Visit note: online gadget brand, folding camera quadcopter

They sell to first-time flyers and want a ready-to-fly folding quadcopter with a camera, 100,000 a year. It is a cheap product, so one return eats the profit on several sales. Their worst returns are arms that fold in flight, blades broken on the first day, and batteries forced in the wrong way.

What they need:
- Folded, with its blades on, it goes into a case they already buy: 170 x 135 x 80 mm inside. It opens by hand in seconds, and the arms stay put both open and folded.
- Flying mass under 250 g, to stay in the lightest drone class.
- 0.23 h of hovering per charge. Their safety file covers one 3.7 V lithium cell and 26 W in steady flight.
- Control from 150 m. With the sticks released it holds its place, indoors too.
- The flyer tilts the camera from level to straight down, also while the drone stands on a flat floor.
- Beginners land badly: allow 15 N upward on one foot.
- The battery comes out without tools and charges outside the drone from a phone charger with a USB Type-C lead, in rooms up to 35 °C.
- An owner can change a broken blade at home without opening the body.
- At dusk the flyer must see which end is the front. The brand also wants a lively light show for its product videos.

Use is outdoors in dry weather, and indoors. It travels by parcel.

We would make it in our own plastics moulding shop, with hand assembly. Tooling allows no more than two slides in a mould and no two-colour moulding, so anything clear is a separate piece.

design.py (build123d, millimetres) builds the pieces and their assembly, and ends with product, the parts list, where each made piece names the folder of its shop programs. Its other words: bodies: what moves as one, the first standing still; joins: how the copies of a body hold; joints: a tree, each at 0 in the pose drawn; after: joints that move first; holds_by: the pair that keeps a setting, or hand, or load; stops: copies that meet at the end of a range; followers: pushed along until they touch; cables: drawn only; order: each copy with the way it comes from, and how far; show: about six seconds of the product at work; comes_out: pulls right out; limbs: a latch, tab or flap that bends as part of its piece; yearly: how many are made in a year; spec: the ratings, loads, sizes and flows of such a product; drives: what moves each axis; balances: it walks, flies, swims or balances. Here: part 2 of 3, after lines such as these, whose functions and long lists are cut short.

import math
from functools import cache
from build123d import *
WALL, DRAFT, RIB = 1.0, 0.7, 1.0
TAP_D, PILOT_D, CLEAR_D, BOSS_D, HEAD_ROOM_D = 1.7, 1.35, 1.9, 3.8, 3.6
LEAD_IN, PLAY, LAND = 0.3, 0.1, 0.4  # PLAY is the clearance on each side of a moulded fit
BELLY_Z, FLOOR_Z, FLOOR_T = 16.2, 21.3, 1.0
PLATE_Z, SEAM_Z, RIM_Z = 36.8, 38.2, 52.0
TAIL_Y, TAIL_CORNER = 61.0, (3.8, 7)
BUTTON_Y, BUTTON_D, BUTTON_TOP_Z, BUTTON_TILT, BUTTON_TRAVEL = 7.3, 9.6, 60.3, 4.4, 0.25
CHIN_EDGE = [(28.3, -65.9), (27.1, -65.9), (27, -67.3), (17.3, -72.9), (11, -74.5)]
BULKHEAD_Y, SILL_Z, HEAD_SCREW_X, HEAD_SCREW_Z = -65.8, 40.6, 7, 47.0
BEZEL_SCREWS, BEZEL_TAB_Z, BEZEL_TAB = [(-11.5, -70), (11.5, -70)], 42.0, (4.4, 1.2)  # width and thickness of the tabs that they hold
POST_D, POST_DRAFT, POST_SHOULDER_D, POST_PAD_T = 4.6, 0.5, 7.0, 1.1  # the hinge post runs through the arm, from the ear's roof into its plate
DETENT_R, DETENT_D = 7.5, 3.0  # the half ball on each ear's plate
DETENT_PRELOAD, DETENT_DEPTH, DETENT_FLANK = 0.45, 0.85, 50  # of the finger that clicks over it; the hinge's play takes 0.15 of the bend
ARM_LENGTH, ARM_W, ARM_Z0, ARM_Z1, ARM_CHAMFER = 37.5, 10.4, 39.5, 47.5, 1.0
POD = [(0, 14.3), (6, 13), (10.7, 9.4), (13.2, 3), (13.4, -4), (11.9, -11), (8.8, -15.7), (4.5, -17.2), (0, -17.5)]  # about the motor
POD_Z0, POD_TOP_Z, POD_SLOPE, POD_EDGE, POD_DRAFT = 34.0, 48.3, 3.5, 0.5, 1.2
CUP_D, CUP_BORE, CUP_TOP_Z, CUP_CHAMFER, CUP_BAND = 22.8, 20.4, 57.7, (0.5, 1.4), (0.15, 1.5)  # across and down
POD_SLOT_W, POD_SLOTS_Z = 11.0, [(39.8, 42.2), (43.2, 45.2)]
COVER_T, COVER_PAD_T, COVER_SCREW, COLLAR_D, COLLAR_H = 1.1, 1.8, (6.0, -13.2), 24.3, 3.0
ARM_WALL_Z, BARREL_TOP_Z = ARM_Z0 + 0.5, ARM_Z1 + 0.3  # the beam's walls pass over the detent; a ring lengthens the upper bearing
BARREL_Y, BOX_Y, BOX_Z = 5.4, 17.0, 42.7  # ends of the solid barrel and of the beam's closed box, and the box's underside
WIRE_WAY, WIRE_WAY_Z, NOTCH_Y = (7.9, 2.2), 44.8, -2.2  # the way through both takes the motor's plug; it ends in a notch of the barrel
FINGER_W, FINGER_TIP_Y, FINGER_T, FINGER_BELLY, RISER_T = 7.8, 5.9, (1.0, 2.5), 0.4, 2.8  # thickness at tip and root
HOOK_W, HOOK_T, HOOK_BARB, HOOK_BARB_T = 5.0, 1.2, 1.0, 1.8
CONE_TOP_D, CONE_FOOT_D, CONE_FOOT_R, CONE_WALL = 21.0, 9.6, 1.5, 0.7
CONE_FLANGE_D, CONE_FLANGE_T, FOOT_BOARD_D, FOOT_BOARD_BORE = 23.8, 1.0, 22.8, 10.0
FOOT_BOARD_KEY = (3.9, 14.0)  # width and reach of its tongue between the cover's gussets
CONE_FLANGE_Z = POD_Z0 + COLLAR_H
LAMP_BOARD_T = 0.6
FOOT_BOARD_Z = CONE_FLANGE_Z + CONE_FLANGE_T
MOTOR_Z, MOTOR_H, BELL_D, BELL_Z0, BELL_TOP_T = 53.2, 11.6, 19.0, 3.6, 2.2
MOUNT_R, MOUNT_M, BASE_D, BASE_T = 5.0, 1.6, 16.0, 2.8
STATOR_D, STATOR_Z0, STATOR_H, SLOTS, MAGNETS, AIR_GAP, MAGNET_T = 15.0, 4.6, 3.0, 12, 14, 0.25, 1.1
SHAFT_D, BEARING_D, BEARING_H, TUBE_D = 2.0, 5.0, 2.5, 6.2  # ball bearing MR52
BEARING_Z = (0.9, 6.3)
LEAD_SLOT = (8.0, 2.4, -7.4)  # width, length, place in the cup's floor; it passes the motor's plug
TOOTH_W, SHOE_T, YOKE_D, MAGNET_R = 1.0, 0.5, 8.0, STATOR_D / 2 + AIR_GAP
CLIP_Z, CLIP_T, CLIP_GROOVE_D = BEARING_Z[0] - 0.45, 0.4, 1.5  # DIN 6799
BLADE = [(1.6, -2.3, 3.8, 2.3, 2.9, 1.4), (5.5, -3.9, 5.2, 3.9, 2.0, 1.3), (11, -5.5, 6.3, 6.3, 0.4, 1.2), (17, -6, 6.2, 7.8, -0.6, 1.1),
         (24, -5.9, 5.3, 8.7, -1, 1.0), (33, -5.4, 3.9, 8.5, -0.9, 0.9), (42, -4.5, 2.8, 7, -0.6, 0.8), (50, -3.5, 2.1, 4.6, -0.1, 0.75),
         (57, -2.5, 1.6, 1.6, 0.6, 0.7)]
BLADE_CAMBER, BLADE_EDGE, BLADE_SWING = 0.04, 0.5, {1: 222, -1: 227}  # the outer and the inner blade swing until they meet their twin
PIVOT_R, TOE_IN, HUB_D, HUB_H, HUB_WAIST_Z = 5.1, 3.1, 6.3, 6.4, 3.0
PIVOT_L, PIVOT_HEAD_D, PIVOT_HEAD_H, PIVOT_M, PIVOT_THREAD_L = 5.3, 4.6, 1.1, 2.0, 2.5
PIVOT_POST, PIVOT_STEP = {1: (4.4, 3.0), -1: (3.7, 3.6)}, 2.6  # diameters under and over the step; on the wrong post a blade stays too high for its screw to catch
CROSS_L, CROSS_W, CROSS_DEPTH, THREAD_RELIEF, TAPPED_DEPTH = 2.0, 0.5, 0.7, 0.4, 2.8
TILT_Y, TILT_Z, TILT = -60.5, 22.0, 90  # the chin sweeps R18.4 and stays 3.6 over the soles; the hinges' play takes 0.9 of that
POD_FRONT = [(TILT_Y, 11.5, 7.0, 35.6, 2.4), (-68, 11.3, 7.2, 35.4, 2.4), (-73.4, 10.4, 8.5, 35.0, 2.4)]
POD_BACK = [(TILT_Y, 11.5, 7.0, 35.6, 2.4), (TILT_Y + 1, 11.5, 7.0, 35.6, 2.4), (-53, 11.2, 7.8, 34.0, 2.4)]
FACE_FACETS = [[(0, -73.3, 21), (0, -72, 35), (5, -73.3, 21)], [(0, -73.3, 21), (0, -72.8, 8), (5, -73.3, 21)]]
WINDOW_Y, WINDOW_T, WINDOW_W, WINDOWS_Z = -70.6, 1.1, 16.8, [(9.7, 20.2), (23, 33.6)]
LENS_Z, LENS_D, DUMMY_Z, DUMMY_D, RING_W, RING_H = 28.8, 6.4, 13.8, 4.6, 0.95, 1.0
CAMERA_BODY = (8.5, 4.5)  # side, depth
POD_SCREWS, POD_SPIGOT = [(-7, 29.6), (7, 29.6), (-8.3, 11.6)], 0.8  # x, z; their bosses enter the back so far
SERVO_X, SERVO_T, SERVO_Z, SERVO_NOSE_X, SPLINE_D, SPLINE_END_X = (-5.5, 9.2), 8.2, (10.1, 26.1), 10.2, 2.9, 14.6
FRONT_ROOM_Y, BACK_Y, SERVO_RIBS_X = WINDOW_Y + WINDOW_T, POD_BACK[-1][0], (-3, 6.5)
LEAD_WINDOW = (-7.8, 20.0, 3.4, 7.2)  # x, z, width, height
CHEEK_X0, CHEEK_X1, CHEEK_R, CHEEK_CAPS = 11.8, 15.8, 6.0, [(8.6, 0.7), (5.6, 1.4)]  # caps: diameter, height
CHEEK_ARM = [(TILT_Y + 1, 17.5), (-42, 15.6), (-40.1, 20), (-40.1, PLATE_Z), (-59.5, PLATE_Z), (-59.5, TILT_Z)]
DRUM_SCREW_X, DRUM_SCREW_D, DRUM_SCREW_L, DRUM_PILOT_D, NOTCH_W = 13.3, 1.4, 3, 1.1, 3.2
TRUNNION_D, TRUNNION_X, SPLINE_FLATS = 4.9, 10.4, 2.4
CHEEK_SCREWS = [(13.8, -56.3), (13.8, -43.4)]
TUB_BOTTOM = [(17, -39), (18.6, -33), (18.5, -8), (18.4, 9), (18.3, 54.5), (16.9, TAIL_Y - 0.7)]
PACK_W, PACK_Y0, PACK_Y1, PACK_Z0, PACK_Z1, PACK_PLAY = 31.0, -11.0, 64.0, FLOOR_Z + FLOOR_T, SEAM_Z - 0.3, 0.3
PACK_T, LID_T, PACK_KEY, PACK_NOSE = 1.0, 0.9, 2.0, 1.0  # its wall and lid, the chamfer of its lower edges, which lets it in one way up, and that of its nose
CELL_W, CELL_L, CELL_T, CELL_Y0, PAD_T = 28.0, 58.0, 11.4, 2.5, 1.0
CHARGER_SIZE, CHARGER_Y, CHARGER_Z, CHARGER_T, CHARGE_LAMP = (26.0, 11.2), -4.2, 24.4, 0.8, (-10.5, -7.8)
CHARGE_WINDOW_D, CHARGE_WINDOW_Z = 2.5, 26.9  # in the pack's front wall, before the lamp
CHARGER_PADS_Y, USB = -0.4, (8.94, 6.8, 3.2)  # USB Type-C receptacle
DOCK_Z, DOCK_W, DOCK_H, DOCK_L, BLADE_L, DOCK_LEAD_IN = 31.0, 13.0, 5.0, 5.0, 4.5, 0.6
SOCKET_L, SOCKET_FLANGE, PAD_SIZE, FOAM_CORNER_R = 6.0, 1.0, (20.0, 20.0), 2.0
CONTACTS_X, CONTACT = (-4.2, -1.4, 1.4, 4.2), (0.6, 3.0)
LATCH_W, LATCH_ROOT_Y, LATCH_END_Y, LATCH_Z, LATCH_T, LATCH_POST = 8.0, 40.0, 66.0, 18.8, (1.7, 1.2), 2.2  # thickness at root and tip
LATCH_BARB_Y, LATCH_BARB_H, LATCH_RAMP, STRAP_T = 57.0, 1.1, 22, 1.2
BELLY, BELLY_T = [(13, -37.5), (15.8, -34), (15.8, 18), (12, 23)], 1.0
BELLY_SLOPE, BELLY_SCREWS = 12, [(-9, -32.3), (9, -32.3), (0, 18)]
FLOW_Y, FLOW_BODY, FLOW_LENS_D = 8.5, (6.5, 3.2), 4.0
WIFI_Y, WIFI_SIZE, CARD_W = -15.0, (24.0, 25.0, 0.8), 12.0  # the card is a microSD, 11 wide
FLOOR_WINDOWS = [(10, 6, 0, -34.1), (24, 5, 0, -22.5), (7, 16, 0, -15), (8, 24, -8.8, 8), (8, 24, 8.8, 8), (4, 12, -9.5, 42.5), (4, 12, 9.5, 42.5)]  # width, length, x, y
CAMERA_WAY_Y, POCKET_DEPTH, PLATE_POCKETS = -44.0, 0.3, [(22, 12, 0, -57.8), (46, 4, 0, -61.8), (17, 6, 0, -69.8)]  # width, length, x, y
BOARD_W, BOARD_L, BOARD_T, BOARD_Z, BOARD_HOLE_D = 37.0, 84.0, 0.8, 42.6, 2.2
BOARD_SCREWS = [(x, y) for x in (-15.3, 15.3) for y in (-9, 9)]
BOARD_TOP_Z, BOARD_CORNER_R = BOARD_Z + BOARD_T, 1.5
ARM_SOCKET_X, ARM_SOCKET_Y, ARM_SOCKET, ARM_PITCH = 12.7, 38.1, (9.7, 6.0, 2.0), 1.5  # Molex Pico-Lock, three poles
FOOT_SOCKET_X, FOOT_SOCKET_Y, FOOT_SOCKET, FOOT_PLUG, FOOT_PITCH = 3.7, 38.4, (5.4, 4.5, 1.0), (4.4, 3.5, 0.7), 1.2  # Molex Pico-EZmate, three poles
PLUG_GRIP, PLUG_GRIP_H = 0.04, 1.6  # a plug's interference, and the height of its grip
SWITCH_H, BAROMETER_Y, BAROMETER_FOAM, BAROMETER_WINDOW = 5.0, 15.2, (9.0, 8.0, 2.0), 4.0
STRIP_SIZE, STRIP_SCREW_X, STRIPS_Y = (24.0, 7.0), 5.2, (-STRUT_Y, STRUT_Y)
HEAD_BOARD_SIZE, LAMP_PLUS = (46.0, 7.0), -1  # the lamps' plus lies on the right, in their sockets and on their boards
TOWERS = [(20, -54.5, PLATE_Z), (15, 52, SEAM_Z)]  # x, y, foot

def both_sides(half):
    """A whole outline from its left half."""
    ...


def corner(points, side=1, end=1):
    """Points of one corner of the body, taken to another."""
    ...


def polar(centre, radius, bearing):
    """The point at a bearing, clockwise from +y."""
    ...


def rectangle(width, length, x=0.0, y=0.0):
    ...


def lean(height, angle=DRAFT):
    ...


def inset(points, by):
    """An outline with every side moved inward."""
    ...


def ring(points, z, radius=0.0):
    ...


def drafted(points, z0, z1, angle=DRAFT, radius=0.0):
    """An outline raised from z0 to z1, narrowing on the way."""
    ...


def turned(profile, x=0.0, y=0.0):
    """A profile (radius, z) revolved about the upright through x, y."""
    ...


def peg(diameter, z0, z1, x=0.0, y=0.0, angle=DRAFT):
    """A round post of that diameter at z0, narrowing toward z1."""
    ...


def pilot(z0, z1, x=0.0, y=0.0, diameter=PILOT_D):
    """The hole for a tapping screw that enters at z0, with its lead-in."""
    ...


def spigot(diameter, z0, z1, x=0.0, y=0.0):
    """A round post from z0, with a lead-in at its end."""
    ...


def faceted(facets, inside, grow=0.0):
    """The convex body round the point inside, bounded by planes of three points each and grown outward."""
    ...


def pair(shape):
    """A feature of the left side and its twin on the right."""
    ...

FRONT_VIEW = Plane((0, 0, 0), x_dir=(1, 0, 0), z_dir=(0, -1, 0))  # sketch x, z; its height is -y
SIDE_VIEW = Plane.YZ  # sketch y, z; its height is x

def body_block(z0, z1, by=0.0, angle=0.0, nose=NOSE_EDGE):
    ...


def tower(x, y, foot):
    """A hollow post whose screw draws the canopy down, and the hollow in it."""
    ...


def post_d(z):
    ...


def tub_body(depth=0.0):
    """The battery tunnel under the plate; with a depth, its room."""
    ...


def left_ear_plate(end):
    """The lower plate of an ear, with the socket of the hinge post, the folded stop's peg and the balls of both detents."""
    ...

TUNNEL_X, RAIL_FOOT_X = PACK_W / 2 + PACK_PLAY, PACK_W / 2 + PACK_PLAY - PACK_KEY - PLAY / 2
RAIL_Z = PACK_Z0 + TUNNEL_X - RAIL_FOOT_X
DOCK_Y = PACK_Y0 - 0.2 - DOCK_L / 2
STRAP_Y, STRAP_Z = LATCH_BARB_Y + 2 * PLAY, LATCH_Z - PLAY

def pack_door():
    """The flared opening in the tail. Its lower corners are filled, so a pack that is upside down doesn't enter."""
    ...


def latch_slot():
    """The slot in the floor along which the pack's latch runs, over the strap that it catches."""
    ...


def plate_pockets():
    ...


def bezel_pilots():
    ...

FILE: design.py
def make_lower_shell():
    with BuildPart() as shell:
        add(body_block(PLATE_Z, SEAM_Z, -lean(RIM_Z - SEAM_Z) + 0.15, nose=CHIN_EDGE))
        for end in (-1, 1):
            add(pair(left_ear_plate(end)))
        add(tub_body())
        add(tub_body(WALL), mode=Mode.SUBTRACT)
        rail = [(RAIL_FOOT_X - 0.1, PACK_Z0 - 0.1), (TUNNEL_X, RAIL_Z), (TUNNEL_X + 0.5, RAIL_Z), (TUNNEL_X + 0.5, PACK_Z0 - 0.1)]
        add(pair(FRONT_VIEW * drafted(rail, -PACK_Y0, 1.2 - TAIL_Y, 0)))  # the battery slides between two rails, and two ramps centre its nose
        ramp = [(PACK_W / 2, PACK_Y0 + 7), (PACK_W / 2, PACK_Y0 + 8), (TUNNEL_X + 0.3, PACK_Y0 + 10), (TUNNEL_X + 4, PACK_Y0 + 10), (TUNNEL_X + 4, PACK_Y0 + 7)]
        add(pair((drafted(ramp, PACK_Z0 - 0.1, RAIL_Z + 2) & tub_body(WALL / 2)).solid()))
        add(pack_door(), mode=Mode.SUBTRACT)
        x, y, t = DOCK_W / 2 + PLAY / 2, DOCK_Y - DOCK_L / 2 - PLAY / 2, RIB + 0.3  # a fork takes the foot of the battery's plug, and its ends stop the pack
        fork = [(x, PACK_Y0 + PLAY), (x, y), (x - 2, y), (x - 2, y - t), (x + t, y - t), (x + t, PACK_Y0 + PLAY)]
        top = inset(fork, lean(DOCK_Z - PACK_Z0))
        add(pair(Solid.make_loft([ring(fork, PACK_Z0 - 0.1), ring(top, DOCK_Z), ring(inset(top, LEAD_IN), DOCK_Z + 2 * LEAD_IN)], ruled=True)))
        half, tail = LATCH_W / 2 + PACK_PLAY + STRAP_T, TUB_BOTTOM[-1][1]
        add(drafted(rectangle(2 * half, tail - STRAP_Y, 0, (tail + STRAP_Y) / 2), FLOOR_Z + 0.1, STRAP_Z - STRAP_T))
        gusset = [(STRAP_Y - 5, FLOOR_Z + 0.1), (STRAP_Y + 0.5, STRAP_Z), (STRAP_Y + 0.5, FLOOR_Z + 0.1)]
        add(pair(SIDE_VIEW * drafted(gusset, half - STRAP_T - 0.1, half - 0.1, 0)))
        add(latch_slot(), mode=Mode.SUBTRACT)
        for x, y in BELLY_SCREWS:
            add(peg(BOSS_D, BELLY_Z + BELLY_T, FLOOR_Z + 0.1, x, y, -DRAFT))
            add(pilot(BELLY_Z + BELLY_T, PACK_Z0 + 1, x, y), mode=Mode.SUBTRACT)
        inside = BELLY_T + 2 * PLAY + RIB / 2  # lips that enter the belly cover
        for lip in (rectangle(RIB + 0.2, 8, BELLY[1][0] - inside, y) for y in (-27.5, 10)):
            add(pair(drafted(lip, FLOOR_Z + 0.1, FLOOR_Z - 1, BELLY_SLOPE)))
        for y in (BELLY[0][1] + inside, BELLY[-1][1] - inside):
            add(pair(drafted(rectangle(4, RIB + 0.2, 8, y), FLOOR_Z + 0.1, FLOOR_Z - 1, BELLY_SLOPE)))
        side = FLOW_BODY[0] + 2 * PLAY
        with BuildSketch(Plane.XY.offset(FLOOR_Z)):  # pocket of the downward camera
            with Locations((0, FLOW_Y)):
                Rectangle(side + 2 * WALL, side + 2 * WALL)
                Rectangle(side, side, mode=Mode.SUBTRACT)
        extrude(amount=-1.2)
        front, rear = CHEEK_ARM[4][0], CHEEK_ARM[3][0]  # a cheek slides in between a rib and the tunnel, against a stop
        add(pair(drafted(rectangle(CHEEK_X1 - CHEEK_X0, RIB, (CHEEK_X0 + CHEEK_X1) / 2, front - PLAY - RIB / 2), PLATE_Z + 0.1, PLATE_Z - 1.2)))
        add(pair(drafted(rectangle(RIB, 3, CHEEK_X0 - RIB / 2, rear - 1.2), PLATE_Z + 0.1, PLATE_Z - 1.2)))
        post, hollow = tower(*TOWERS[0])
        add(pair(post))
        add(pair(hollow), mode=Mode.SUBTRACT)
        add([peg(BOSS_D, BEZEL_TAB_Z, SEAM_Z - 0.1, x, y, -DRAFT) for x, y in BEZEL_SCREWS])
        add(bezel_pilots(), mode=Mode.SUBTRACT)
        add(pair(peg(HEAD_ROOM_D + 0.4, FLOOR_Z, RAIL_Z, *TOWERS[1][:2], 0)), mode=Mode.SUBTRACT)  # ways for the driver
        with BuildSketch(Plane.XY.offset(FLOOR_Z)):  # ways for the video leads and the air
            for width, length, x, y in FLOOR_WINDOWS:
                with Locations((x, y)):
                    RectangleRounded(width, length, 1.5)
            with Locations((0, 29)):
                with GridLocations(3.8, 0, 7, 1):
                    SlotOverall(10, 2.2, rotation=90)
        extrude(amount=FLOOR_T, mode=Mode.SUBTRACT)
        add(plate_pockets(), mode=Mode.SUBTRACT)
        with BuildSketch(Plane.XY.offset(PLATE_Z)):
            with Locations(*CHEEK_SCREWS, *corner(CHEEK_SCREWS, -1)):
                Circle(CLEAR_D / 2)
            with Locations((0, CAMERA_WAY_Y)):
                RectangleRounded(8, 4, 1.5)
        extrude(amount=SEAM_Z - PLATE_Z, mode=Mode.SUBTRACT)
    return shell.part


def belly_body(depth=0.0):
    rim = inset(both_sides(BELLY), 1.05 * depth)
    shrink = lean(FLOOR_Z - LAND - BELLY_Z - depth, BELLY_SLOPE)
    return Solid.make_loft([ring(rim, FLOOR_Z, 3 - depth), ring(rim, FLOOR_Z - LAND, 3 - depth), ring(inset(rim, shrink), BELLY_Z + depth, 3 - depth - shrink)], ruled=True)


def card_notch():
    """The memory card goes in through the left wall of the belly cover."""
    return drafted(rectangle(6, CARD_W + 1, BELLY[1][0], WIFI_Y), BELLY_Z + BELLY_T + 0.6, FLOOR_Z + 1, -5)


def make_belly_cover():
    with BuildPart() as cover:
        add(belly_body())
        add([belly_body(BELLY_T), card_notch()], mode=Mode.SUBTRACT)
        with BuildSketch(Plane.XY.offset(BELLY_Z)):
            with Locations((0, FLOW_Y)):
                Circle(FLOW_LENS_D / 2 + 1)
            with Locations(*BELLY_SCREWS):
                Circle(CLEAR_D / 2)
            with Locations((0, WIFI_Y)):
                with GridLocations(3.6, 0, 7, 1):
                    SlotOverall(26, 2, rotation=90)
            with Locations((-9, FLOW_Y), (9, FLOW_Y)):
                with GridLocations(3.6, 0, 2, 1):
                    SlotOverall(16, 2, rotation=90)
        extrude(amount=BELLY_T, mode=Mode.SUBTRACT)
    return cover.part


# ---------------------------------------------------------------- arms

def pod_ring(z, by=0.0):
    points = both_sides(POD)
    return Wire([Edge.make_spline([(x, y + ARM_LENGTH, z) for x, y in inset(points, by)], periodic=True, parameters=list(range(len(points) + 1)))])


@cache
def pod_body(depth=0.0):
    """The skirt round the motor cup, under its sloping roof."""
    roof = Plane((0, ARM_LENGTH, POD_TOP_Z - depth), x_dir=(1, 0, 0), z_dir=(0, math.sin(math.radians(POD_SLOPE)), math.cos(math.radians(POD_SLOPE))))
    skirt = Solid.make_loft([pod_ring(POD_Z0 - depth, depth - lean(depth, POD_DRAFT)), pod_ring(POD_TOP_Z + 2, depth + lean(POD_TOP_Z + 2 - POD_Z0, POD_DRAFT))], ruled=True)
    skirt = skirt.split(roof, Keep.BOTTOM)
    return skirt if depth else skirt.chamfer(POD_EDGE, None, skirt.faces().sort_by(Axis.Z)[-1].edges())


def beam_ring(z, by=0.0, length=ARM_LENGTH - 15):
    r = ARM_W / 2 - by
    corners = [(r, 0, z), (r, length, z), (-r, length, z), (-r, 0, z)]
    return Wire([Edge.make_three_point_arc(corners[3], (0, -r, z), corners[0]), *(Edge.make_line(a, b) for a, b in zip(corners, corners[1:]))])


def beam_body(depth=0.0, foot=ARM_WALL_Z, length=ARM_LENGTH - 15):
    top, edge = ARM_Z1 - depth, ARM_CHAMFER - 0.4 * depth
    side = depth + lean(top - edge - ARM_Z0)
    return Solid.make_loft([beam_ring(foot, depth - lean(ARM_Z0 - foot), length), beam_ring(top - edge, side, length), beam_ring(top, side + edge, length)], ruled=True)


def arm_room(depth=WALL):
    """The hollow of beam, pod and the motor cup's foot."""
    under_cup = peg(CUP_D - 2 * depth + 0.2, POD_TOP_Z - 3, MOTOR_Z - 1.2 * depth, 0, ARM_LENGTH, 2 * DRAFT)
    past_barrel = Plane((0, BARREL_Y + depth - WALL, ARM_Z0), z_dir=(0, 1, -lean(1)))
    return pod_body(depth).fuse(beam_body(depth, POD_Z0 - 1, ARM_LENGTH - 12).split(past_barrel), under_cup)


def wire_way():
    """The way through the beam's box and the barrel. Beside the post it opens toward the body, and the wires wrap round the post as the arm opens."""
    width, height = WIRE_WAY
    way, wide = (FRONT_VIEW * drafted(rectangle(w, height, 0, WIRE_WAY_Z), -BOX_Y - 0.4, ARM_W, -POST_DRAFT) for w in (width, 2 * ARM_W))
    opening = drafted([(ARM_W, -ARM_W), (ARM_W, NOTCH_Y), (0, NOTCH_Y), (0, BARREL_Y - 1.4), (-ARM_W, BARREL_Y - 1.4), (-ARM_W, -ARM_W)], ARM_Z0, ARM_Z1, 0)
    return way.fuse(wide & opening)


POD_TIP_Y = ARM_LENGTH + POD[0][1]


def pod_slots():
    """The two slots in the end of the pod; the cover hooks into the lower one."""
    return [FRONT_VIEW * drafted(rectangle(POD_SLOT_W, z1 - z0, 0, (z0 + z1) / 2), -POD_TIP_Y - 1, -POD_TIP_Y + 3, 0) for z0, z1 in POD_SLOTS_Z]


MOUNT_HOLES = [polar((0, 0), MOUNT_R, 120 * k) for k in range(3)]
COVER_SCREWS = [(side * COVER_SCREW[0], ARM_LENGTH + COVER_SCREW[1]) for side in (-1, 1)]
COVER_PAD_Z = POD_Z0 + COVER_PAD_T


@cache
def make_arm_a():
    cup, bore, (bevel, bevel_h), (step, band) = CUP_D / 2, CUP_BORE / 2, CUP_CHAMFER, CUP_BAND
    band_z = CUP_TOP_Z - bevel_h - band
    with BuildPart() as arm:
        add([pod_body(), beam_body()])
        add(turned([(0, POD_TOP_Z - 2), (cup + lean(10, 1), POD_TOP_Z - 2), (cup + PLAY / 2, band_z), (cup + PLAY / 2 - step, band_z), (cup - step, CUP_TOP_Z - bevel_h),
                    (cup - bevel, CUP_TOP_Z), (bore, CUP_TOP_Z), (bore - lean(4.5, 1.5), MOTOR_Z), (0, MOTOR_Z)], 0, ARM_LENGTH))
        add([peg(ARM_W - 0.4, ARM_WALL_Z + 0.1, ARM_Z0, angle=0), peg(POST_SHOULDER_D + 0.8, ARM_Z1 - 0.1, BARREL_TOP_Z, angle=0)])
        add(arm_room(), mode=Mode.SUBTRACT)
        add(drafted(rectangle(ARM_W - 1.2, BOX_Y - 3, 0, (BOX_Y + 3) / 2), ARM_Z1 - 0.8, BOX_Z))  # the closed box bears the twist of a foot and the folded stop
        add([wire_way(), *pod_slots()], mode=Mode.SUBTRACT)
        for z, turn in ((BARREL_TOP_Z, 0), (ARM_Z0, 180)):  # both bearings on the post
            with Locations(Location((0, 0, z), (turn, 0, 0))):
                CounterSinkHole(post_d(z) / 2 + PLAY, post_d(z) / 2 + PLAY + LEAD_IN, abs(z - WIRE_WAY_Z), 90)
        for x, y in COVER_SCREWS:
            add(peg(BOSS_D, COVER_PAD_Z, POD_TOP_Z + 0.3, x, y, -DRAFT))
            web = drafted(rectangle(BOSS_D - 0.8, 5, 0, 2.5), POD_TOP_Z + 2, COVER_PAD_Z)
            add(Pos(x, y) * Rot(0, 0, math.copysign(140, -x)) * web & pod_body(WALL / 2))
            add(pilot(COVER_PAD_Z, POD_TOP_Z - 1.2, x, y), mode=Mode.SUBTRACT)
        for bearing in (-118, -45, 45, 118):  # ribs that press the lamp board on the cone
            rib = drafted(rectangle(RIB + 0.2, 6, 0, CUP_D / 2 + 2.2), POD_TOP_Z + 2, FOOT_BOARD_Z + LAMP_BOARD_T)
            add(Pos(0, ARM_LENGTH) * Rot(0, 0, bearing) * rib & pod_body(WALL / 2))
        with BuildSketch(Plane((0, ARM_LENGTH, MOTOR_Z))):  # the motor's screws, clip and leads
            Circle(2.5)
            with Locations(*MOUNT_HOLES):
                Circle(MOUNT_M / 2 + 0.1)
            with Locations((0, LEAD_SLOT[2])):
                RectangleRounded(*LEAD_SLOT[:2], 0.6)
        extrude(amount=-2, mode=Mode.SUBTRACT)
    return arm.part


def make_arm_b():
    with BuildPart() as arm:
        mirror(make_arm_a(), Plane.YZ)
    return arm.part


RISER_Y, HOOK_Y, HOOK_Z = ARM_LENGTH + POD[-1][1], POD_TIP_Y - WALL - 0.45, POD_SLOTS_Z[0][0] + PLAY
FINGER_ROOT_Y, FLANGE_Y = RISER_Y + RISER_T / 2, ARM_LENGTH - CONE_FLANGE_D / 2
GUSSET = [(FINGER_ROOT_Y, POD_Z0 + 0.5), (FLANGE_Y + 0.8, POD_Z0 + 0.5), (FLANGE_Y + 0.8, CONE_FLANGE_Z), (FLANGE_Y - 0.2, CONE_FLANGE_Z), (FLANGE_Y - 0.4, FOOT_BOARD_Z),
          (FINGER_ROOT_Y, ARM_WALL_Z + 1.5)]
FINGER_BACK = [(FINGER_TIP_Y, ARM_WALL_Z + FINGER_T[0]), (RISER_Y + RISER_T - 1.6, ARM_WALL_Z + FINGER_T[1]), (RISER_Y + RISER_T - 0.2, ARM_WALL_Z + FINGER_T[1] - 1.4),
               (RISER_Y + RISER_T, POD_Z0)]


def detent_ridge():
    """Half the section (x, z) of the ridge under the finger: a vee that takes the ball, and the ramp that leads to it."""
    seat = SEAM_Z + DETENT_D / 2 - DETENT_PRELOAD
    apex = seat - DETENT_D / 2 + DETENT_D / 2 / math.cos(math.radians(DETENT_FLANK))
    top, crest = ((lean(apex - z, 90 - DETENT_FLANK), z) for z in (seat + 0.3, seat - DETENT_DEPTH))
    return [top, crest, (crest[0] + LAND, crest[1]), (FINGER_W / 2 - 0.1, ARM_WALL_Z + 0.1)]


def collar_bore():
    return peg(CONE_TOP_D + 2 * PLAY, POD_Z0, CONE_FLANGE_Z, 0, ARM_LENGTH, -DRAFT)


def make_arm_cover():
    """The collar that holds the cone, and the spring finger of the arm's detent."""
    hook_foot, plate = HOOK_Y - lean(HOOK_Z - POD_Z0), RISER_Y + RISER_T - 0.1
    with BuildPart() as cover:
        add(Solid.extrude(Face(pod_ring(POD_Z0, WALL + PLAY + 0.02)), (0, 0, COVER_PAD_T)))
        with BuildSketch(SIDE_VIEW):
            Polygon((plate, POD_Z0), (hook_foot, POD_Z0), (hook_foot + lean(COVER_T), POD_Z0 + COVER_T), (plate, POD_Z0 + COVER_T), align=None)
            Polygon((plate, POD_Z0), (ARM_LENGTH - 8, POD_Z0), (ARM_LENGTH - 8, COVER_PAD_Z), (plate, COVER_PAD_Z), align=None)
        extrude(amount=ARM_LENGTH, both=True, mode=Mode.INTERSECT)
        add(peg(COLLAR_D, POD_Z0 + COVER_T - 0.1, CONE_FLANGE_Z, 0, ARM_LENGTH))  # a deep ring, on which the cone's flange lies
        with BuildSketch(SIDE_VIEW) as finger:
            Polygon((FINGER_TIP_Y, ARM_WALL_Z), (DETENT_R + 3, ARM_WALL_Z), (RISER_Y - 1, ARM_WALL_Z - FINGER_BELLY), (RISER_Y - 0.2, ARM_WALL_Z - FINGER_BELLY - 0.8),
                    (RISER_Y, POD_Z0), *reversed(FINGER_BACK), align=None)
        add(extrude(finger.sketch, FINGER_W, both=True, mode=Mode.PRIVATE) & drafted(rectangle(FINGER_W, 2 * ARM_LENGTH), ARM_WALL_Z + 3, POD_Z0 - 1))
        add(pair(SIDE_VIEW * drafted(GUSSET, 0, FINGER_W, 0) & drafted(rectangle(RIB + 0.3, 2 * ARM_LENGTH, FINGER_W / 2 - 1.2), POD_Z0, ARM_Z1)))  # from the riser to the ring
        add(FRONT_VIEW * drafted(both_sides(detent_ridge()), -FINGER_TIP_Y, FINGER_TIP_Y - 2 * DETENT_R, 0))
        with BuildSketch(SIDE_VIEW) as hook:
            Polygon((hook_foot - HOOK_T, POD_Z0), (hook_foot, POD_Z0), (HOOK_Y, HOOK_Z), (HOOK_Y + HOOK_BARB, HOOK_Z), (HOOK_Y + HOOK_BARB, HOOK_Z + HOOK_BARB_T),
                    (HOOK_Y - HOOK_T + 0.05, HOOK_Z + HOOK_BARB_T), align=None)
        add(extrude(hook.sketch, HOOK_W, both=True, mode=Mode.PRIVATE) & drafted(rectangle(HOOK_W, 4 * ARM_LENGTH), POD_Z0, HOOK_Z + 2))
        add(collar_bore(), mode=Mode.SUBTRACT)
        add([peg(CLEAR_D, POD_Z0, COVER_PAD_Z, x, y, 0) for x, y in COVER_SCREWS], mode=Mode.SUBTRACT)
    return cover.part


def cone_body(depth=0.0):
    """The foot and its neck, which fills the collar."""
    top, neck, sole = FOOT_BOARD_Z + depth, CONE_TOP_D / 2 - 1.02 * depth, depth * WALL / CONE_WALL
    slope = (CONE_TOP_D - CONE_FOOT_D) / 2 / POD_Z0
    with BuildPart() as cone:
        with BuildSketch(Plane.XZ) as profile:
            Polygon((0, sole), (CONE_FOOT_D / 2 + slope * sole - 1.02 * depth, sole), (neck, POD_Z0), (neck + lean(top - POD_Z0), top), (0, top), align=None)
            fillet(profile.vertices().group_by(Axis.Y)[0].sort_by(Axis.X)[-1], CONE_FOOT_R - depth)
        revolve(axis=Axis.Z)
    return cone.solid()


def make_light_cone():
    with BuildPart() as cone:
        add(cone_body())
        with Locations((0, 0, CONE_FLANGE_Z + CONE_FLANGE_T / 2)):
            Cylinder(CONE_FLANGE_D / 2, CONE_FLANGE_T)
        split(bisect_by=Plane.XZ.offset(-FOOT_BOARD_D / 2))  # a flat that lies on the cover's hook
        add(cone_body(CONE_WALL), mode=Mode.SUBTRACT)
    return cone.part


# ---------------------------------------------------------------- rotors

def mean_line(row, count=7):
    """Points (y, z) along the middle of a blade section, from the leading to the trailing edge."""
    _, y0, z0, y1, z1, _ = row
    return [(y0 + (y1 - y0) * t, z0 + (z1 - z0) * t + 4 * BLADE_CAMBER * (y1 - y0) * t * (1 - t)) for t in (k / (count - 1) for k in range(count))]


def aerofoil(row):
    x, thickness = row[0], row[5]
    fullness = (0, 0.85, 1, 0.95, 0.75, 0.45, 0)
    upper, lower = ([(x, y, z + side * (BLADE_EDGE + (thickness - BLADE_EDGE) * f) / 2) for (y, z), f in zip(mean_line(row), fullness)] for side in (1, -1))
    steps = list(range(len(fullness)))
    return Wire([Edge.make_spline(upper, parameters=steps), Edge.make_line(upper[-1], lower[-1]), Edge.make_spline(lower[::-1], parameters=steps), Edge.make_line(lower[0], upper[0])])


@cache
def blade_body():
    """A blade of hand A, still without its hole."""
    r = HUB_D / 2
    with BuildPart() as blade:
        add(turned([(0, 0), (r - lean(HUB_WAIST_Z), 0), (r, HUB_WAIST_Z), (r - lean(HUB_H - HUB_WAIST_Z), HUB_H), (0, HUB_H)]))
        add(Solid.make_loft([aerofoil(row) for row in BLADE]))
    return blade.part


def pivot_room(hand):
    """The stepped hole in a blade for the post of its hand, and the room for the screw's head."""
    foot, neck = (d / 2 + PLAY for d in PIVOT_POST[hand])
    step, seat_z, head = PIVOT_STEP + PLAY, PIVOT_L - 3 * PLAY, PIVOT_HEAD_D / 2 + 0.15
    return turned([(0, -1), (foot, -1), (foot, step), (neck, step), (neck, seat_z), (head, seat_z), (head, HUB_H + 1), (0, HUB_H + 1)])


def make_blade_a():
    with BuildPart() as blade:
        add(blade_body())
        add(pivot_room(1), mode=Mode.SUBTRACT)
    return blade.part


def make_blade_b():
    with BuildPart() as blade:
        mirror(blade_body(), Plane.XZ)
        add(pivot_room(-1), mode=Mode.SUBTRACT)
    return blade.part


def cross_recess(length=CROSS_L, width=CROSS_W):
    a, b = length / 2, width / 2
    return [p for c, s in ((1, 0), (0, 1), (-1, 0), (0, -1)) for p in ((x * c - y * s, x * s + y * c) for x, y in ((a, -b), (a, b), (b, b)))]


def make_blade_screw():
    top, tip, head = PIVOT_L + PIVOT_HEAD_H, PIVOT_L - PIVOT_THREAD_L, PIVOT_HEAD_D / 2
    with BuildPart() as screw:
        add(turned([(0, tip), (PIVOT_M / 2 - 0.2, tip), (PIVOT_M / 2, tip + 0.2), (PIVOT_M / 2, PIVOT_L), (head, PIVOT_L), (head, top - 0.25),
                    (head - 0.25, top), (0, top)]))
        add(drafted(cross_recess(), top, top - CROSS_DEPTH, 0), mode=Mode.SUBTRACT)
    return screw.part


def make_motor_base():
    with BuildPart() as base:
        add(turned([(BEARING_D / 2, 0), (BASE_D / 2, 0), (BASE_D / 2, 1), (MOUNT_R + 1.5, 1), (MOUNT_R + 1.5, BASE_T), (TUBE_D / 2 + 0.4, BASE_T), (TUBE_D / 2 + 0.4, STATOR_Z0),
                    (TUBE_D / 2, STATOR_Z0), (TUBE_D / 2, BEARING_Z[1] + BEARING_H), (BEARING_D / 2, BEARING_Z[1] + BEARING_H), (BEARING_D / 2, BEARING_Z[1]),
                    (BEARING_D / 2 - 0.4, BEARING_Z[1]), (BEARING_D / 2 - 0.4, BEARING_Z[0] + BEARING_H), (BEARING_D / 2, BEARING_Z[0] + BEARING_H)]))
        with BuildSketch():
            with Locations(*MOUNT_HOLES):
                Circle(MOUNT_M / 2)
            with PolarLocations(8.2, 3, -90):  # air and leads pass between the three feet
                Circle(3.9)
        extrude(amount=BASE_T, mode=Mode.SUBTRACT)
    return base.part


def make_motor_stator():
    with BuildPart() as stator:
        with BuildSketch(Plane.XY.offset(STATOR_Z0)):
            Circle(STATOR_D / 2)
            Circle(STATOR_D / 2 - SHOE_T, mode=Mode.SUBTRACT)
            with PolarLocations(STATOR_D / 2, SLOTS, 180 / SLOTS):
                Rectangle(2, 1, mode=Mode.SUBTRACT)
            with PolarLocations((STATOR_D + YOKE_D) / 4 - 0.2, SLOTS):
                Rectangle((STATOR_D - YOKE_D) / 2, TOOTH_W)
            Circle(YOKE_D / 2)
            Circle(TUBE_D / 2, mode=Mode.SUBTRACT)
        extrude(amount=STATOR_H)
    return stator.part


def make_motor_winding():
    with BuildPart() as coil:
        with BuildSketch(Plane.YZ.offset(YOKE_D / 2 + 0.3)):
            with Locations((0, STATOR_Z0 + STATOR_H / 2)):
                RectangleRounded(TOOTH_W + 1.1, STATOR_H + 1.8, 0.8)
                Rectangle(TOOTH_W, STATOR_H, mode=Mode.SUBTRACT)
        extrude(amount=(STATOR_D - YOKE_D) / 2 - SHOE_T - 0.45)
    with BuildPart() as winding:
        with PolarLocations(0, SLOTS):
            add(coil.part)
        with Locations((0, 0, STATOR_Z0 - 0.5)):  # the turns that run from coil to coil
            Cylinder(YOKE_D / 2 + 0.7, 0.5)
            Cylinder(YOKE_D / 2, 0.5, mode=Mode.SUBTRACT)
    return winding.part


def make_motor_bearing():
    with BuildPart() as bearing:
        a, b = SHAFT_D / 2, BEARING_D / 2
        add(turned([(a, 0), (a + 0.4, 0), (a + 0.4, 0.15), (b - 0.4, 0.15), (b - 0.4, 0), (b, 0), (b, BEARING_H), (b - 0.4, BEARING_H), (b - 0.4, BEARING_H - 0.15),
                    (a + 0.4, BEARING_H - 0.15), (a + 0.4, BEARING_H), (a, BEARING_H)]))
    return bearing.part

def motor_bell(hand):
    """A bell with the two posts that take only its own hand of blade."""
    r, inner, under = BELL_D / 2, MAGNET_R + MAGNET_T, MOTOR_H - BELL_TOP_T
    with BuildPart() as bell:
        add(turned([(SHAFT_D / 2, BEARING_Z[1] + BEARING_H + 0.05), (1.4, BEARING_Z[1] + BEARING_H + 0.05), (1.8, under), (inner, under), (inner, BELL_Z0), (r, BELL_Z0),
                    (r, MOTOR_H - 0.3), (r - 0.3, MOTOR_H), (SHAFT_D / 2, MOTOR_H)]))
        with BuildSketch(Plane.XY.offset(under)) as vents:
            for bearing in (-33, 33, 147, 213):
                Polygon(*(polar((0, 0), radius, bearing + turn) for radius, turn in ((2.6, 0), (7.9, 27), (8.1, 0), (7.9, -27))), align=None)
            fillet(vents.vertices(), 1.0)
        extrude(amount=BELL_TOP_T, mode=Mode.SUBTRACT)
        foot, neck = (d / 2 for d in PIVOT_POST[hand])
        step, top = MOTOR_H + PIVOT_STEP, MOTOR_H + PIVOT_L
        add(pair(turned([(0, MOTOR_H - 0.5), (foot, MOTOR_H - 0.5), (foot, step), (neck, step), (neck, top), (0, top)], PIVOT_R)))
        with Locations((-PIVOT_R, 0, top), (PIVOT_R, 0, top)):  # the blade screws' holes, with room for the run-out of their thread
            Hole(PIVOT_M / 2, TAPPED_DEPTH)
            Hole(PIVOT_M / 2 + 0.05, THREAD_RELIEF)
    return bell.part


def make_motor_bell_a():
    return motor_bell(1)


def make_motor_bell_b():
    return motor_bell(-1)


def make_motor_magnets():
    with BuildPart() as magnets:
        with BuildSketch(Plane.XY.offset(STATOR_Z0 - 0.4)):
            Circle(MAGNET_R + MAGNET_T)
            Circle(MAGNET_R, mode=Mode.SUBTRACT)
            with PolarLocations(MAGNET_R, MAGNETS):  # only cement lies between the poles
                Rectangle(2 * MAGNET_T - 0.4, 0.7, mode=Mode.SUBTRACT)
        extrude(amount=STATOR_H + 0.8)
    return magnets.part


def make_motor_shaft():
    r = SHAFT_D / 2
    with BuildPart() as shaft:
        add(turned([(0, -0.2), (r, -0.2), (r, CLIP_Z), (CLIP_GROOVE_D / 2, CLIP_Z), (CLIP_GROOVE_D / 2, CLIP_Z + CLIP_T), (r, CLIP_Z + CLIP_T), (r, MOTOR_H),
                    (r - 0.3, MOTOR_H + 0.3), (0, MOTOR_H + 0.3)]))
    return shaft.part


def make_motor_clip():
    with BuildPart() as clip:
        with BuildSketch(Plane.XY.offset(CLIP_Z)):
            Circle(2)
            Circle(CLIP_GROOVE_D / 2, mode=Mode.SUBTRACT)
            with Locations((0, 1.5)):
                Rectangle(CLIP_GROOVE_D - 0.25, 3, mode=Mode.SUBTRACT)
        extrude(amount=CLIP_T)
    return clip.part


# ---------------------------------------------------------------- camera

def camera_body(rings, depth=0.0):
    """A shell of the camera pod as one solid; with a depth, its room."""
    return Solid.make_loft([FRONT_VIEW * ring(rectangle(2 * (w - depth), z1 - z0 - 2 * depth, 0, (z0 + z1) / 2), -y, r - depth) for y, w, z0, z1, r in rings], ruled=True)


def camera_front_room(depth=WALL):
    return camera_body(POD_FRONT, 1.1 * depth).split(FRONT_VIEW.offset(-WINDOW_Y - depth * WINDOW_T / WALL), Keep.BOTTOM)


def camera_back_room(depth=WALL):
    return camera_body(POD_BACK, 1.1 * depth).split(FRONT_VIEW.offset(-BACK_Y + 1.15 * depth), Keep.TOP)


POD_SEAT_Y = TILT_Y + POD_SPIGOT + 1.2  # under the screws' heads


def head_room(x, z):
    """The well for a screw's head in the camera's back."""
    return FRONT_VIEW * peg(HEAD_ROOM_D, -POD_SEAT_Y, -BACK_Y - 1, x, z, -DRAFT)


def boss_web(x, z, y, rings):
    """It ties a boss of the pod to the side wall, from y to the seam."""
    return FRONT_VIEW * drafted(rectangle(6, BOSS_D - 0.6, x + math.copysign(3, x), z), -y, -TILT_Y) & camera_body(rings, WALL / 2)


def trunnion_holes():
    return SIDE_VIEW * peg(TRUNNION_D + 0.2, -15, 15, TILT_Y, TILT_Z, 0)


def make_camera_front():
    with BuildPart() as shell:
        add(camera_body(POD_FRONT))
        add(faceted(FACE_FACETS, (0, TILT_Y, TILT_Z)), mode=Mode.INTERSECT)
        add(camera_front_room(), mode=Mode.SUBTRACT)
        for z0, z1 in WINDOWS_Z:
            add(FRONT_VIEW * drafted(rectangle(WINDOW_W - 1, z1 - z0 - 1, 0, (z0 + z1) / 2), -WINDOW_Y, -WINDOW_Y + 3, -12, 1.4), mode=Mode.SUBTRACT)
        add(boss_web(*POD_SCREWS[-1], FRONT_ROOM_Y - 0.1, POD_FRONT))
        for x, z in POD_SCREWS:
            add(FRONT_VIEW * spigot(BOSS_D - 0.2, -FRONT_ROOM_Y + 0.1, -TILT_Y - POD_SPIGOT, x, z))
            add(FRONT_VIEW * pilot(-TILT_Y - POD_SPIGOT, -TILT_Y + 6, x, z), mode=Mode.SUBTRACT)
        side = CAMERA_BODY[0] + PLAY
        with BuildSketch(FRONT_VIEW.offset(-FRONT_ROOM_Y)):  # a square pocket keeps the camera's horizon level
            with Locations((0, LENS_Z)):
                Rectangle(side + 2 * WINDOW_T + 0.2, side + 2 * WINDOW_T + 0.4)
                Rectangle(side, side, mode=Mode.SUBTRACT)
        extrude(amount=-1.5)
        for x in (-4.5, 4.5):  # ribs that press the servo into its cradle
            add(FRONT_VIEW * drafted(rectangle(RIB + 0.3, 7, x, 18), -FRONT_ROOM_Y + 0.1, -TILT_Y + SERVO_T / 2))
        with BuildSketch(FRONT_VIEW.offset(-WINDOW_Y)):
            for z, d in ((LENS_Z, LENS_D), (DUMMY_Z, DUMMY_D)):
                with Locations((0, z)):
                    Circle(d / 2 + PLAY)
        extrude(amount=-WINDOW_T, mode=Mode.SUBTRACT)
        add(trunnion_holes(), mode=Mode.SUBTRACT)
    return shell.part


def make_camera_back():
    with BuildPart() as shell:
        add(camera_body(POD_BACK))
        add(camera_back_room(), mode=Mode.SUBTRACT)
        z0, z1 = SERVO_Z
        for x in SERVO_RIBS_X:  # the servo's cradle
            add(FRONT_VIEW * drafted(rectangle(RIB + 0.2, z1 - z0 + 3.6, x, (z0 + z1) / 2 - 0.6), -BACK_Y + WALL - 0.1, -TILT_Y - 1))
        for x, z in POD_SCREWS:
            add(FRONT_VIEW * peg(HEAD_ROOM_D + 2 * WALL, -TILT_Y, -BACK_Y + 0.5, x, z, -DRAFT) & camera_body(POD_BACK, WALL / 2))
            add(boss_web(x, z, BACK_Y - 0.6, POD_BACK))
            add([head_room(x, z), FRONT_VIEW * peg(CLEAR_D, -TILT_Y, -BACK_Y, x, z, 0), FRONT_VIEW * peg(BOSS_D - 0.3, -TILT_Y, -TILT_Y - POD_SPIGOT, x, z, 0)], mode=Mode.SUBTRACT)
        x0, x1 = SERVO_X
        add(Solid.make_box(x1 - x0 + 2 * PLAY, SERVO_T, z1 - z0 + 2 * PLAY, Plane((x0 - PLAY, TILT_Y - SERVO_T / 2, z0 - PLAY))), mode=Mode.SUBTRACT)
        with BuildSketch(FRONT_VIEW.offset(-BACK_Y)):
            with Locations(LEAD_WINDOW[:2]):
                RectangleRounded(*LEAD_WINDOW[2:], 1)
        extrude(amount=1.5 * WALL, mode=Mode.SUBTRACT)
        add(trunnion_holes(), mode=Mode.SUBTRACT)
    return shell.part


def lens_ring(bore):
    r = bore / 2 + PLAY
    with BuildPart() as bezel:
        add(turned([(r, 0), (r + RING_W, 0), (r + RING_W, RING_H - 0.2), (r + RING_W - 0.2, RING_H), (r, RING_H)]))
    return bezel.part


def make_large_lens_ring():
    return lens_ring(LENS_D)


def make_small_lens_ring():
    return lens_ring(DUMMY_D)


def domed(diameter, z0, z1, rise):
    """A round lens body from z0 to z1, with a domed face."""
    with BuildPart() as lens:
        with BuildSketch(Plane.XZ):
            with BuildLine():
                Polyline((0, z1), (0, z0), (diameter / 2, z0), (diameter / 2, z1 - rise))
                RadiusArc((diameter / 2, z1 - rise), (0, z1), -(diameter ** 2 / 4 + rise ** 2) / (2 * rise))
            make_face()
        revolve(axis=Axis.Z)
    return lens.solid()


def make_dummy_lens():
    with BuildPart() as lens:
        add(domed(DUMMY_D, -WINDOW_T, RING_H, 0.5))
        with Locations((0, 0, -WINDOW_T - WALL / 2)):  # flange
            Cylinder(DUMMY_D / 2 + 0.8, WALL)
    return lens.part


def make_camera_module():
    side, depth = CAMERA_BODY
    with BuildPart() as camera:
        with Locations((0, 0, -WINDOW_T - depth / 2)):
            Box(side, side, depth)
        add(domed(LENS_D, -WINDOW_T, RING_H, 0.6))
    return camera.part


def make_servo_case():
    (x0, x1), (z0, z1) = SERVO_X, SERVO_Z
    with BuildPart() as case:
        with BuildSketch(SIDE_VIEW.offset(x0)):
            with Locations((TILT_Y, (z0 + z1) / 2)):
                RectangleRounded(SERVO_T, z1 - z0, 0.6)
        extrude(amount=x1 - x0)
        add(SIDE_VIEW * peg(7, x1, SERVO_NOSE_X, TILT_Y, TILT_Z, 0))
        add(SIDE_VIEW * peg(SPLINE_D + 0.06, x1 - 3, SERVO_NOSE_X, TILT_Y, TILT_Z, 0), mode=Mode.SUBTRACT)
    return case.part


def spline_section(grow=0.0):
    """The servo's output: a round shaft with two flats."""
    with BuildSketch() as section:
        with Locations((TILT_Y, TILT_Z)):
            Circle(SPLINE_D / 2 + grow)
            Rectangle(SPLINE_FLATS + 2 * grow, SPLINE_D + 1, mode=Mode.INTERSECT)
    return section.face()


def make_servo_output():
    with BuildPart() as output:
        add(SIDE_VIEW * peg(SPLINE_D, SERVO_X[1] - 3, SERVO_NOSE_X, TILT_Y, TILT_Z, 0))
        extrude(SIDE_VIEW.offset(SERVO_NOSE_X) * spline_section(), SPLINE_END_X - SERVO_NOSE_X, dir=(1, 0, 0))
    return output.part


def cheek_body(depth=0.0):
    x0, x1 = CHEEK_X0 - depth, CHEEK_X1 - depth
    return SIDE_VIEW * peg(2 * (CHEEK_R - depth), x0, x1, TILT_Y, TILT_Z).fuse(drafted(inset(CHEEK_ARM, depth), x0, x1 - 0.4))


DRUM_SCREW_Y = TILT_Y - SPLINE_FLATS / 2 - DRUM_SCREW_L


def drum_notch():
    return FRONT_VIEW * drafted(rectangle(2 * (DRUM_SCREW_X - CHEEK_X0) + NOTCH_W, NOTCH_W, CHEEK_X0, TILT_Z), -DRUM_SCREW_Y, -TILT_Y + CHEEK_R + 1, 0, NOTCH_W / 2 - PLAY)


def drum_pilot():
    return FRONT_VIEW * peg(DRUM_PILOT_D, -DRUM_SCREW_Y, -TILT_Y + SPLINE_FLATS / 2, DRUM_SCREW_X, TILT_Z, 0)


@cache
def cheek():
    """One side of the camera's bracket, with the hub on which the pod turns."""
    with BuildPart() as side:
        add(cheek_body())
        for diameter, height in CHEEK_CAPS:
            add(SIDE_VIEW * peg(diameter, CHEEK_X1 - 0.1, CHEEK_X1 + height, TILT_Y, TILT_Z, 15))
        add(cheek_body(WALL), mode=Mode.SUBTRACT)
        r = TRUNNION_D / 2
        add(SIDE_VIEW * turned([(0, TRUNNION_X), (r - LEAD_IN, TRUNNION_X), (r, TRUNNION_X + LEAD_IN), (r, CHEEK_X0), (r + 0.1, CHEEK_X1 - 0.5), (0, CHEEK_X1 - 0.5)], TILT_Y, TILT_Z))
        add(SIDE_VIEW * drafted(rectangle(CHEEK_R - 2, NOTCH_W + 2 * WALL, TILT_Y - CHEEK_R / 2 - 0.2, TILT_Z), CHEEK_X1 - 0.5, CHEEK_X0))
        for _, y in CHEEK_SCREWS:
            add(SIDE_VIEW * drafted(rectangle(BOSS_D + 1.4, 5.6, y, PLATE_Z - 3.3), CHEEK_X1 - 1, CHEEK_X0, 1.5))
        add(cheek_pilots(), mode=Mode.SUBTRACT)
        add(drum_notch(), mode=Mode.SUBTRACT)
    return side.part


def cheek_pilots():
    return [pilot(PLATE_Z, PLATE_Z - 4.6, x, y) for x, y in CHEEK_SCREWS]


def make_left_cheek():
    with BuildPart() as left:
        add(cheek())
        extrude(SIDE_VIEW.offset(TRUNNION_X) * spline_section(PLAY / 2), SPLINE_END_X - TRUNNION_X, dir=(1, 0, 0), mode=Mode.SUBTRACT)
        add(drum_pilot(), mode=Mode.SUBTRACT)  # the screw in the notch bears on a flat of the servo's output
    return left.part


def make_right_cheek():
    with BuildPart() as right:
        mirror(cheek(), Plane.YZ)
        add(SIDE_VIEW * peg(SPLINE_D - 0.2, -TRUNNION_X, 0.8 - CHEEK_X1, TILT_Y, TILT_Z), mode=Mode.SUBTRACT)
    return right.part


# ---------------------------------------------------------------- battery

LID_Z = PACK_Z1 - LID_T
PACK_PLAN = rectangle(PACK_W, PACK_Y1 - PACK_Y0, 0, (PACK_Y0 + PACK_Y1) / 2)
SOCKET_Z0, CHARGER_TOP_Z = DOCK_Z - DOCK_H / 2, CHARGER_Z + CHARGER_T
PACK_CHAMFERS = [*([(s * (PACK_W / 2 - PACK_KEY), 0, PACK_Z0), (s * (PACK_W / 2 - PACK_KEY), 9, PACK_Z0), (s * PACK_W / 2, 0, PACK_Z0 + PACK_KEY)] for s in (-1, 1)),
                 [(0, PACK_Y0 + PACK_NOSE + 0.2, PACK_Z0), (9, PACK_Y0 + PACK_NOSE + 0.2, PACK_Z0), (0, PACK_Y0 + 0.2, PACK_Z0 + PACK_NOSE)]]
LATCH_BACK = [(LATCH_ROOT_Y, LATCH_Z + LATCH_T[0]), (LATCH_END_Y, LATCH_Z + LATCH_T[1])]


def tray_body(depth=0.0):
    return (drafted(inset(PACK_PLAN, 1.1 * depth), LID_Z, PACK_Z0 + depth, DRAFT, 2.2 - depth) & faceted(PACK_CHAMFERS, (0, 26, DOCK_Z), -depth)).solid()


def socket_notch():
    """The blade socket, and the charging port below it."""
    port = USB[0] / 2 + PLAY
    half = [(port, CHARGER_TOP_Z), (port + 0.05, SOCKET_Z0), (DOCK_W / 2 + PLAY / 2, SOCKET_Z0), (DOCK_W / 2 + 0.2, LID_Z + 1)]
    return FRONT_VIEW * drafted(both_sides(half), -PACK_Y0 + 1, -PACK_Y0 - 2, 0)


def charge_window():
    return FRONT_VIEW * peg(CHARGE_WINDOW_D, -PACK_Y0 + 1, -PACK_Y0 - 2, CHARGE_LAMP[0], CHARGE_WINDOW_Z)


def make_battery_tray():
    post, barb = LATCH_ROOT_Y - LATCH_POST, LATCH_Z - LATCH_BARB_H
    with BuildPart() as tray:
        add(tray_body())
        add([tray_body(PACK_T), socket_notch(), charge_window()], mode=Mode.SUBTRACT)
        length, rear = CHARGER_SIZE[1], CHARGER_Y + CHARGER_SIZE[1] / 2 + PLAY / 2
        add(pair(drafted(rectangle(RIB, length + 1, 7, CHARGER_Y), PACK_Z0 + 0.5, CHARGER_Z)))  # ribs under and behind the charging board
        add(pair(drafted(rectangle(4, RIB, 7, rear + RIB / 2), PACK_Z0 + 0.5, CHARGER_TOP_Z + 0.8)))
        with BuildSketch(SIDE_VIEW):  # the latch hangs under the closed floor: a square barb, and behind it the pad that a thumb presses up
            Polygon((post - 0.2, PACK_Z0 + 0.1), (post, LATCH_Z + 0.8), (post + 0.8, LATCH_Z), (LATCH_BARB_Y - LAND - lean(LATCH_BARB_H, 90 - LATCH_RAMP), LATCH_Z),
                    (LATCH_BARB_Y - LAND, barb), (LATCH_BARB_Y, barb), (LATCH_BARB_Y, LATCH_Z), (LATCH_END_Y - 3, LATCH_Z), (LATCH_END_Y - 1.5, LATCH_Z - 0.8), (LATCH_END_Y, LATCH_Z - 0.8),
                    LATCH_BACK[1], (LATCH_ROOT_Y + 0.5, LATCH_BACK[0][1]), (LATCH_ROOT_Y, LATCH_BACK[0][1] + 0.5), (LATCH_ROOT_Y, PACK_Z0 + 0.1), align=None)
        extrude(amount=LATCH_W / 2, both=True)
    return tray.part


def make_battery_lid():
    with BuildPart() as lid:
        add(drafted(PACK_PLAN, LID_Z, PACK_Z1, 0, 2.2))
        split(bisect_by=Plane((0, PACK_Y0, LID_Z + 0.3), z_dir=(0, -0.5, 1)), keep=Keep.BOTTOM)  # lead-in
        with BuildSketch(Plane.XY.offset(LID_Z)):  # lips that locate it in the tray
            with Locations(*((side * (PACK_W / 2 - PACK_T - 2 * PLAY - RIB / 2), PACK_Y0 + 7) for side in (-1, 1))):
                Rectangle(RIB, 8)
            with Locations((0, PACK_Y1 - PACK_T - 2 * PLAY - RIB / 2)):
                Rectangle(20, RIB)
        extrude(amount=-1.1)
        add(drafted(rectangle(DOCK_W, WALL + 0.1, 0, PACK_Y0 + WALL / 2 + 0.2), LID_Z, DOCK_Z + DOCK_H / 2))  # tab that holds the socket down
        add(pair(drafted(rectangle(RIB + 0.2, 3.4, DOCK_W / 2 - 0.6, PACK_Y0 + SOCKET_L + 1.7), LID_Z, CHARGER_TOP_Z)))  # posts behind the socket and on the charging board
    return lid.part


CELL_Z = PACK_Z0 + PACK_T + PAD_T


def make_cell():
    with BuildPart() as cell:
        with Locations((0, CELL_Y0 + CELL_L / 2 + 1.5, CELL_Z + CELL_T / 2)):
            Box(CELL_W, CELL_L - 3, CELL_T)
        fillet(cell.edges().filter_by(Axis.Y), 2.5)
        with Locations((0, CELL_Y0 + 1.5, DOCK_Z)):  # protection board under its tape
            Box(CELL_W - 4, 3, 4)
    return cell.part


def make_foam_pad():
    with BuildPart() as pad:
        with BuildSketch():
            RectangleRounded(*PAD_SIZE, FOAM_CORNER_R)
        extrude(amount=PAD_T)
    return pad.part


def make_battery_socket():
    thick, high = CONTACT
    with BuildPart() as socket:
        with Locations((0, PACK_Y0 + SOCKET_L / 2 + 0.05, DOCK_Z)):
            Box(DOCK_W, SOCKET_L - 0.1, DOCK_H)
        with Locations((0, PACK_Y0 + PACK_T + 0.2 + SOCKET_FLANGE / 2, DOCK_Z)):
            Box(DOCK_W + 3, SOCKET_FLANGE, DOCK_H)
        for x in CONTACTS_X:  # slots with a funnel; the springs in them are not drawn
            slot = rectangle(thick + PLUG_GRIP, high + 2 * PACK_PLAY, x, DOCK_Z)
            rings = [(inset(slot, -DOCK_LEAD_IN), 0), (slot, 1.5 * DOCK_LEAD_IN), (slot, BLADE_L + 0.3)]
            add(FRONT_VIEW * Solid.make_loft([ring(points, -PACK_Y0 - depth) for points, depth in rings], ruled=True), mode=Mode.SUBTRACT)
    return socket.part


def make_battery_plug():
    """It hangs under the flight board; its four tails, soldered through the board, are not drawn"""
    with BuildPart() as plug:
        add(drafted(rectangle(DOCK_W, DOCK_L, 0, DOCK_Y), DOCK_Z - DOCK_H / 2, BOARD_Z, 0))
        chamfer(plug.faces().sort_by(Axis.Z)[0].edges(), LEAD_IN)
        for x in CONTACTS_X:
            blade = rectangle(*CONTACT, x, DOCK_Z)
            rings = [(blade, -1), (blade, BLADE_L - 0.6), (inset(blade, 0.2), BLADE_L)]
            add(FRONT_VIEW * Solid.make_loft([ring(points, -PACK_Y0 - depth) for points, depth in rings], ruled=True))
    return plug.part


def make_charging_port():
    width, depth, height = USB
    with BuildPart() as port:
        with BuildSketch(FRONT_VIEW.offset(-PACK_Y0 - depth)):
            with Locations((0, CHARGER_TOP_Z + height / 2)):
                RectangleRounded(width, height, 1.3)
        extrude(amount=depth)
        with BuildSketch(FRONT_VIEW.offset(-PACK_Y0)):
            with Locations((0, CHARGER_TOP_Z + height / 2)):
                SlotOverall(8.34, 2.56)
                Rectangle(6.69, 0.7, mode=Mode.SUBTRACT)
        extrude(amount=-6.2, mode=Mode.SUBTRACT)
    return port.part


# ---------------------------------------------------------------- boards and electric parts

def bare_board(width, length, thickness, holes):
    with BuildPart() as board:
        with BuildSketch():
            RectangleRounded(width, length, BOARD_CORNER_R)
            for hole in holes:
                with Locations(hole):
                    Circle(BOARD_HOLE_D / 2, mode=Mode.SUBTRACT)
        extrude(amount=thickness)
    return board.part


STRIP_HOLES = [(-STRIP_SCREW_X, 0), (STRIP_SCREW_X, 0)]
HEAD_BOARD_HOLES = [(-HEAD_SCREW_X, 0), (HEAD_SCREW_X, 0)]


def make_flight_board():
    return bare_board(BOARD_W, BOARD_L, BOARD_T, BOARD_SCREWS)


def make_canopy_lamp_board():
    return bare_board(*STRIP_SIZE, LAMP_BOARD_T, STRIP_HOLES)


def make_headlamp_board():
    return bare_board(*HEAD_BOARD_SIZE, LAMP_BOARD_T, HEAD_BOARD_HOLES)


def make_charging_board():
    return bare_board(*CHARGER_SIZE, CHARGER_T, [])


def make_foot_lamp_board():
    with BuildPart() as board:
        with BuildSketch():
            Circle(FOOT_BOARD_D / 2)
            Rectangle(*FOOT_BOARD_KEY, align=(Align.CENTER, Align.MAX))
            Circle(FOOT_BOARD_BORE / 2, mode=Mode.SUBTRACT)
        extrude(amount=LAMP_BOARD_T)
    return board.part


def make_barometer_foam():
    """A frame round the barometer, which breathes through its open cells; no adhesive comes near the sensor's port."""
    with BuildPart() as foam:
        with BuildSketch():
            RectangleRounded(*BAROMETER_FOAM[:2], FOAM_CORNER_R)
            RectangleRounded(BAROMETER_WINDOW, BAROMETER_WINDOW, FOAM_CORNER_R / 2, mode=Mode.SUBTRACT)
        extrude(amount=BAROMETER_FOAM[2])
    return foam.part


def make_barometer_cap():
    """It lies on the frame, 1 over the sensor, and keeps light and the rotors' wash off it."""
    with BuildPart() as foam:
        with BuildSketch():
            RectangleRounded(*BAROMETER_FOAM[:2], FOAM_CORNER_R)
        extrude(amount=BAROMETER_FOAM[2])
    return foam.part


def make_switch_body():
    with BuildPart() as body:
        with Locations((0, 0, 1.75)):
            Box(6, 6, 3.5)
        with Locations(*((x, y, 0.15) for x in (-3.75, 3.75) for y in (-2.25, 2.25))):
            Box(1.5, 0.7, 0.3)
        with Locations((0, 0, 3.5)):
            Hole(1.8, 1.5)
    return body.part


def make_switch_plunger():
    with BuildPart() as plunger:
        add(peg(3.5, 2 + BUTTON_TRAVEL, SWITCH_H, angle=0))
    return plunger.part


def make_arm_socket():
    width, depth, height = ARM_SOCKET
    with BuildPart() as socket:
        with Locations((0, 0, height / 2)):
            Box(width, depth, height)
        with Locations((0, -1, height / 2)):
            Box(width - 3.4, depth - 2, height - 0.7, mode=Mode.SUBTRACT)
    return socket.part


def make_arm_plug():
    width, depth, height = ARM_SOCKET
    with BuildPart() as plug:
        with Locations((0, -1, height / 2)):
            Box(width - 3.4 + PLUG_GRIP, depth - 2, height - 0.7)
        with Locations((0.4, -depth / 2 - 0.75, height / 2 + 0.1)):  # grip, wider on one side as its key
            Box(width - 2.2, 1.5, height - 0.2)
    return plug.part


def make_foot_socket():
    width, depth, height = FOOT_SOCKET
    with BuildPart() as socket:
        Box(width, depth, height, align=(Align.CENTER, Align.CENTER, Align.MIN))
        with Locations((0, 0, height)):
            Box(*FOOT_PLUG, align=(Align.CENTER, Align.CENTER, Align.MAX), mode=Mode.SUBTRACT)
    return socket.part
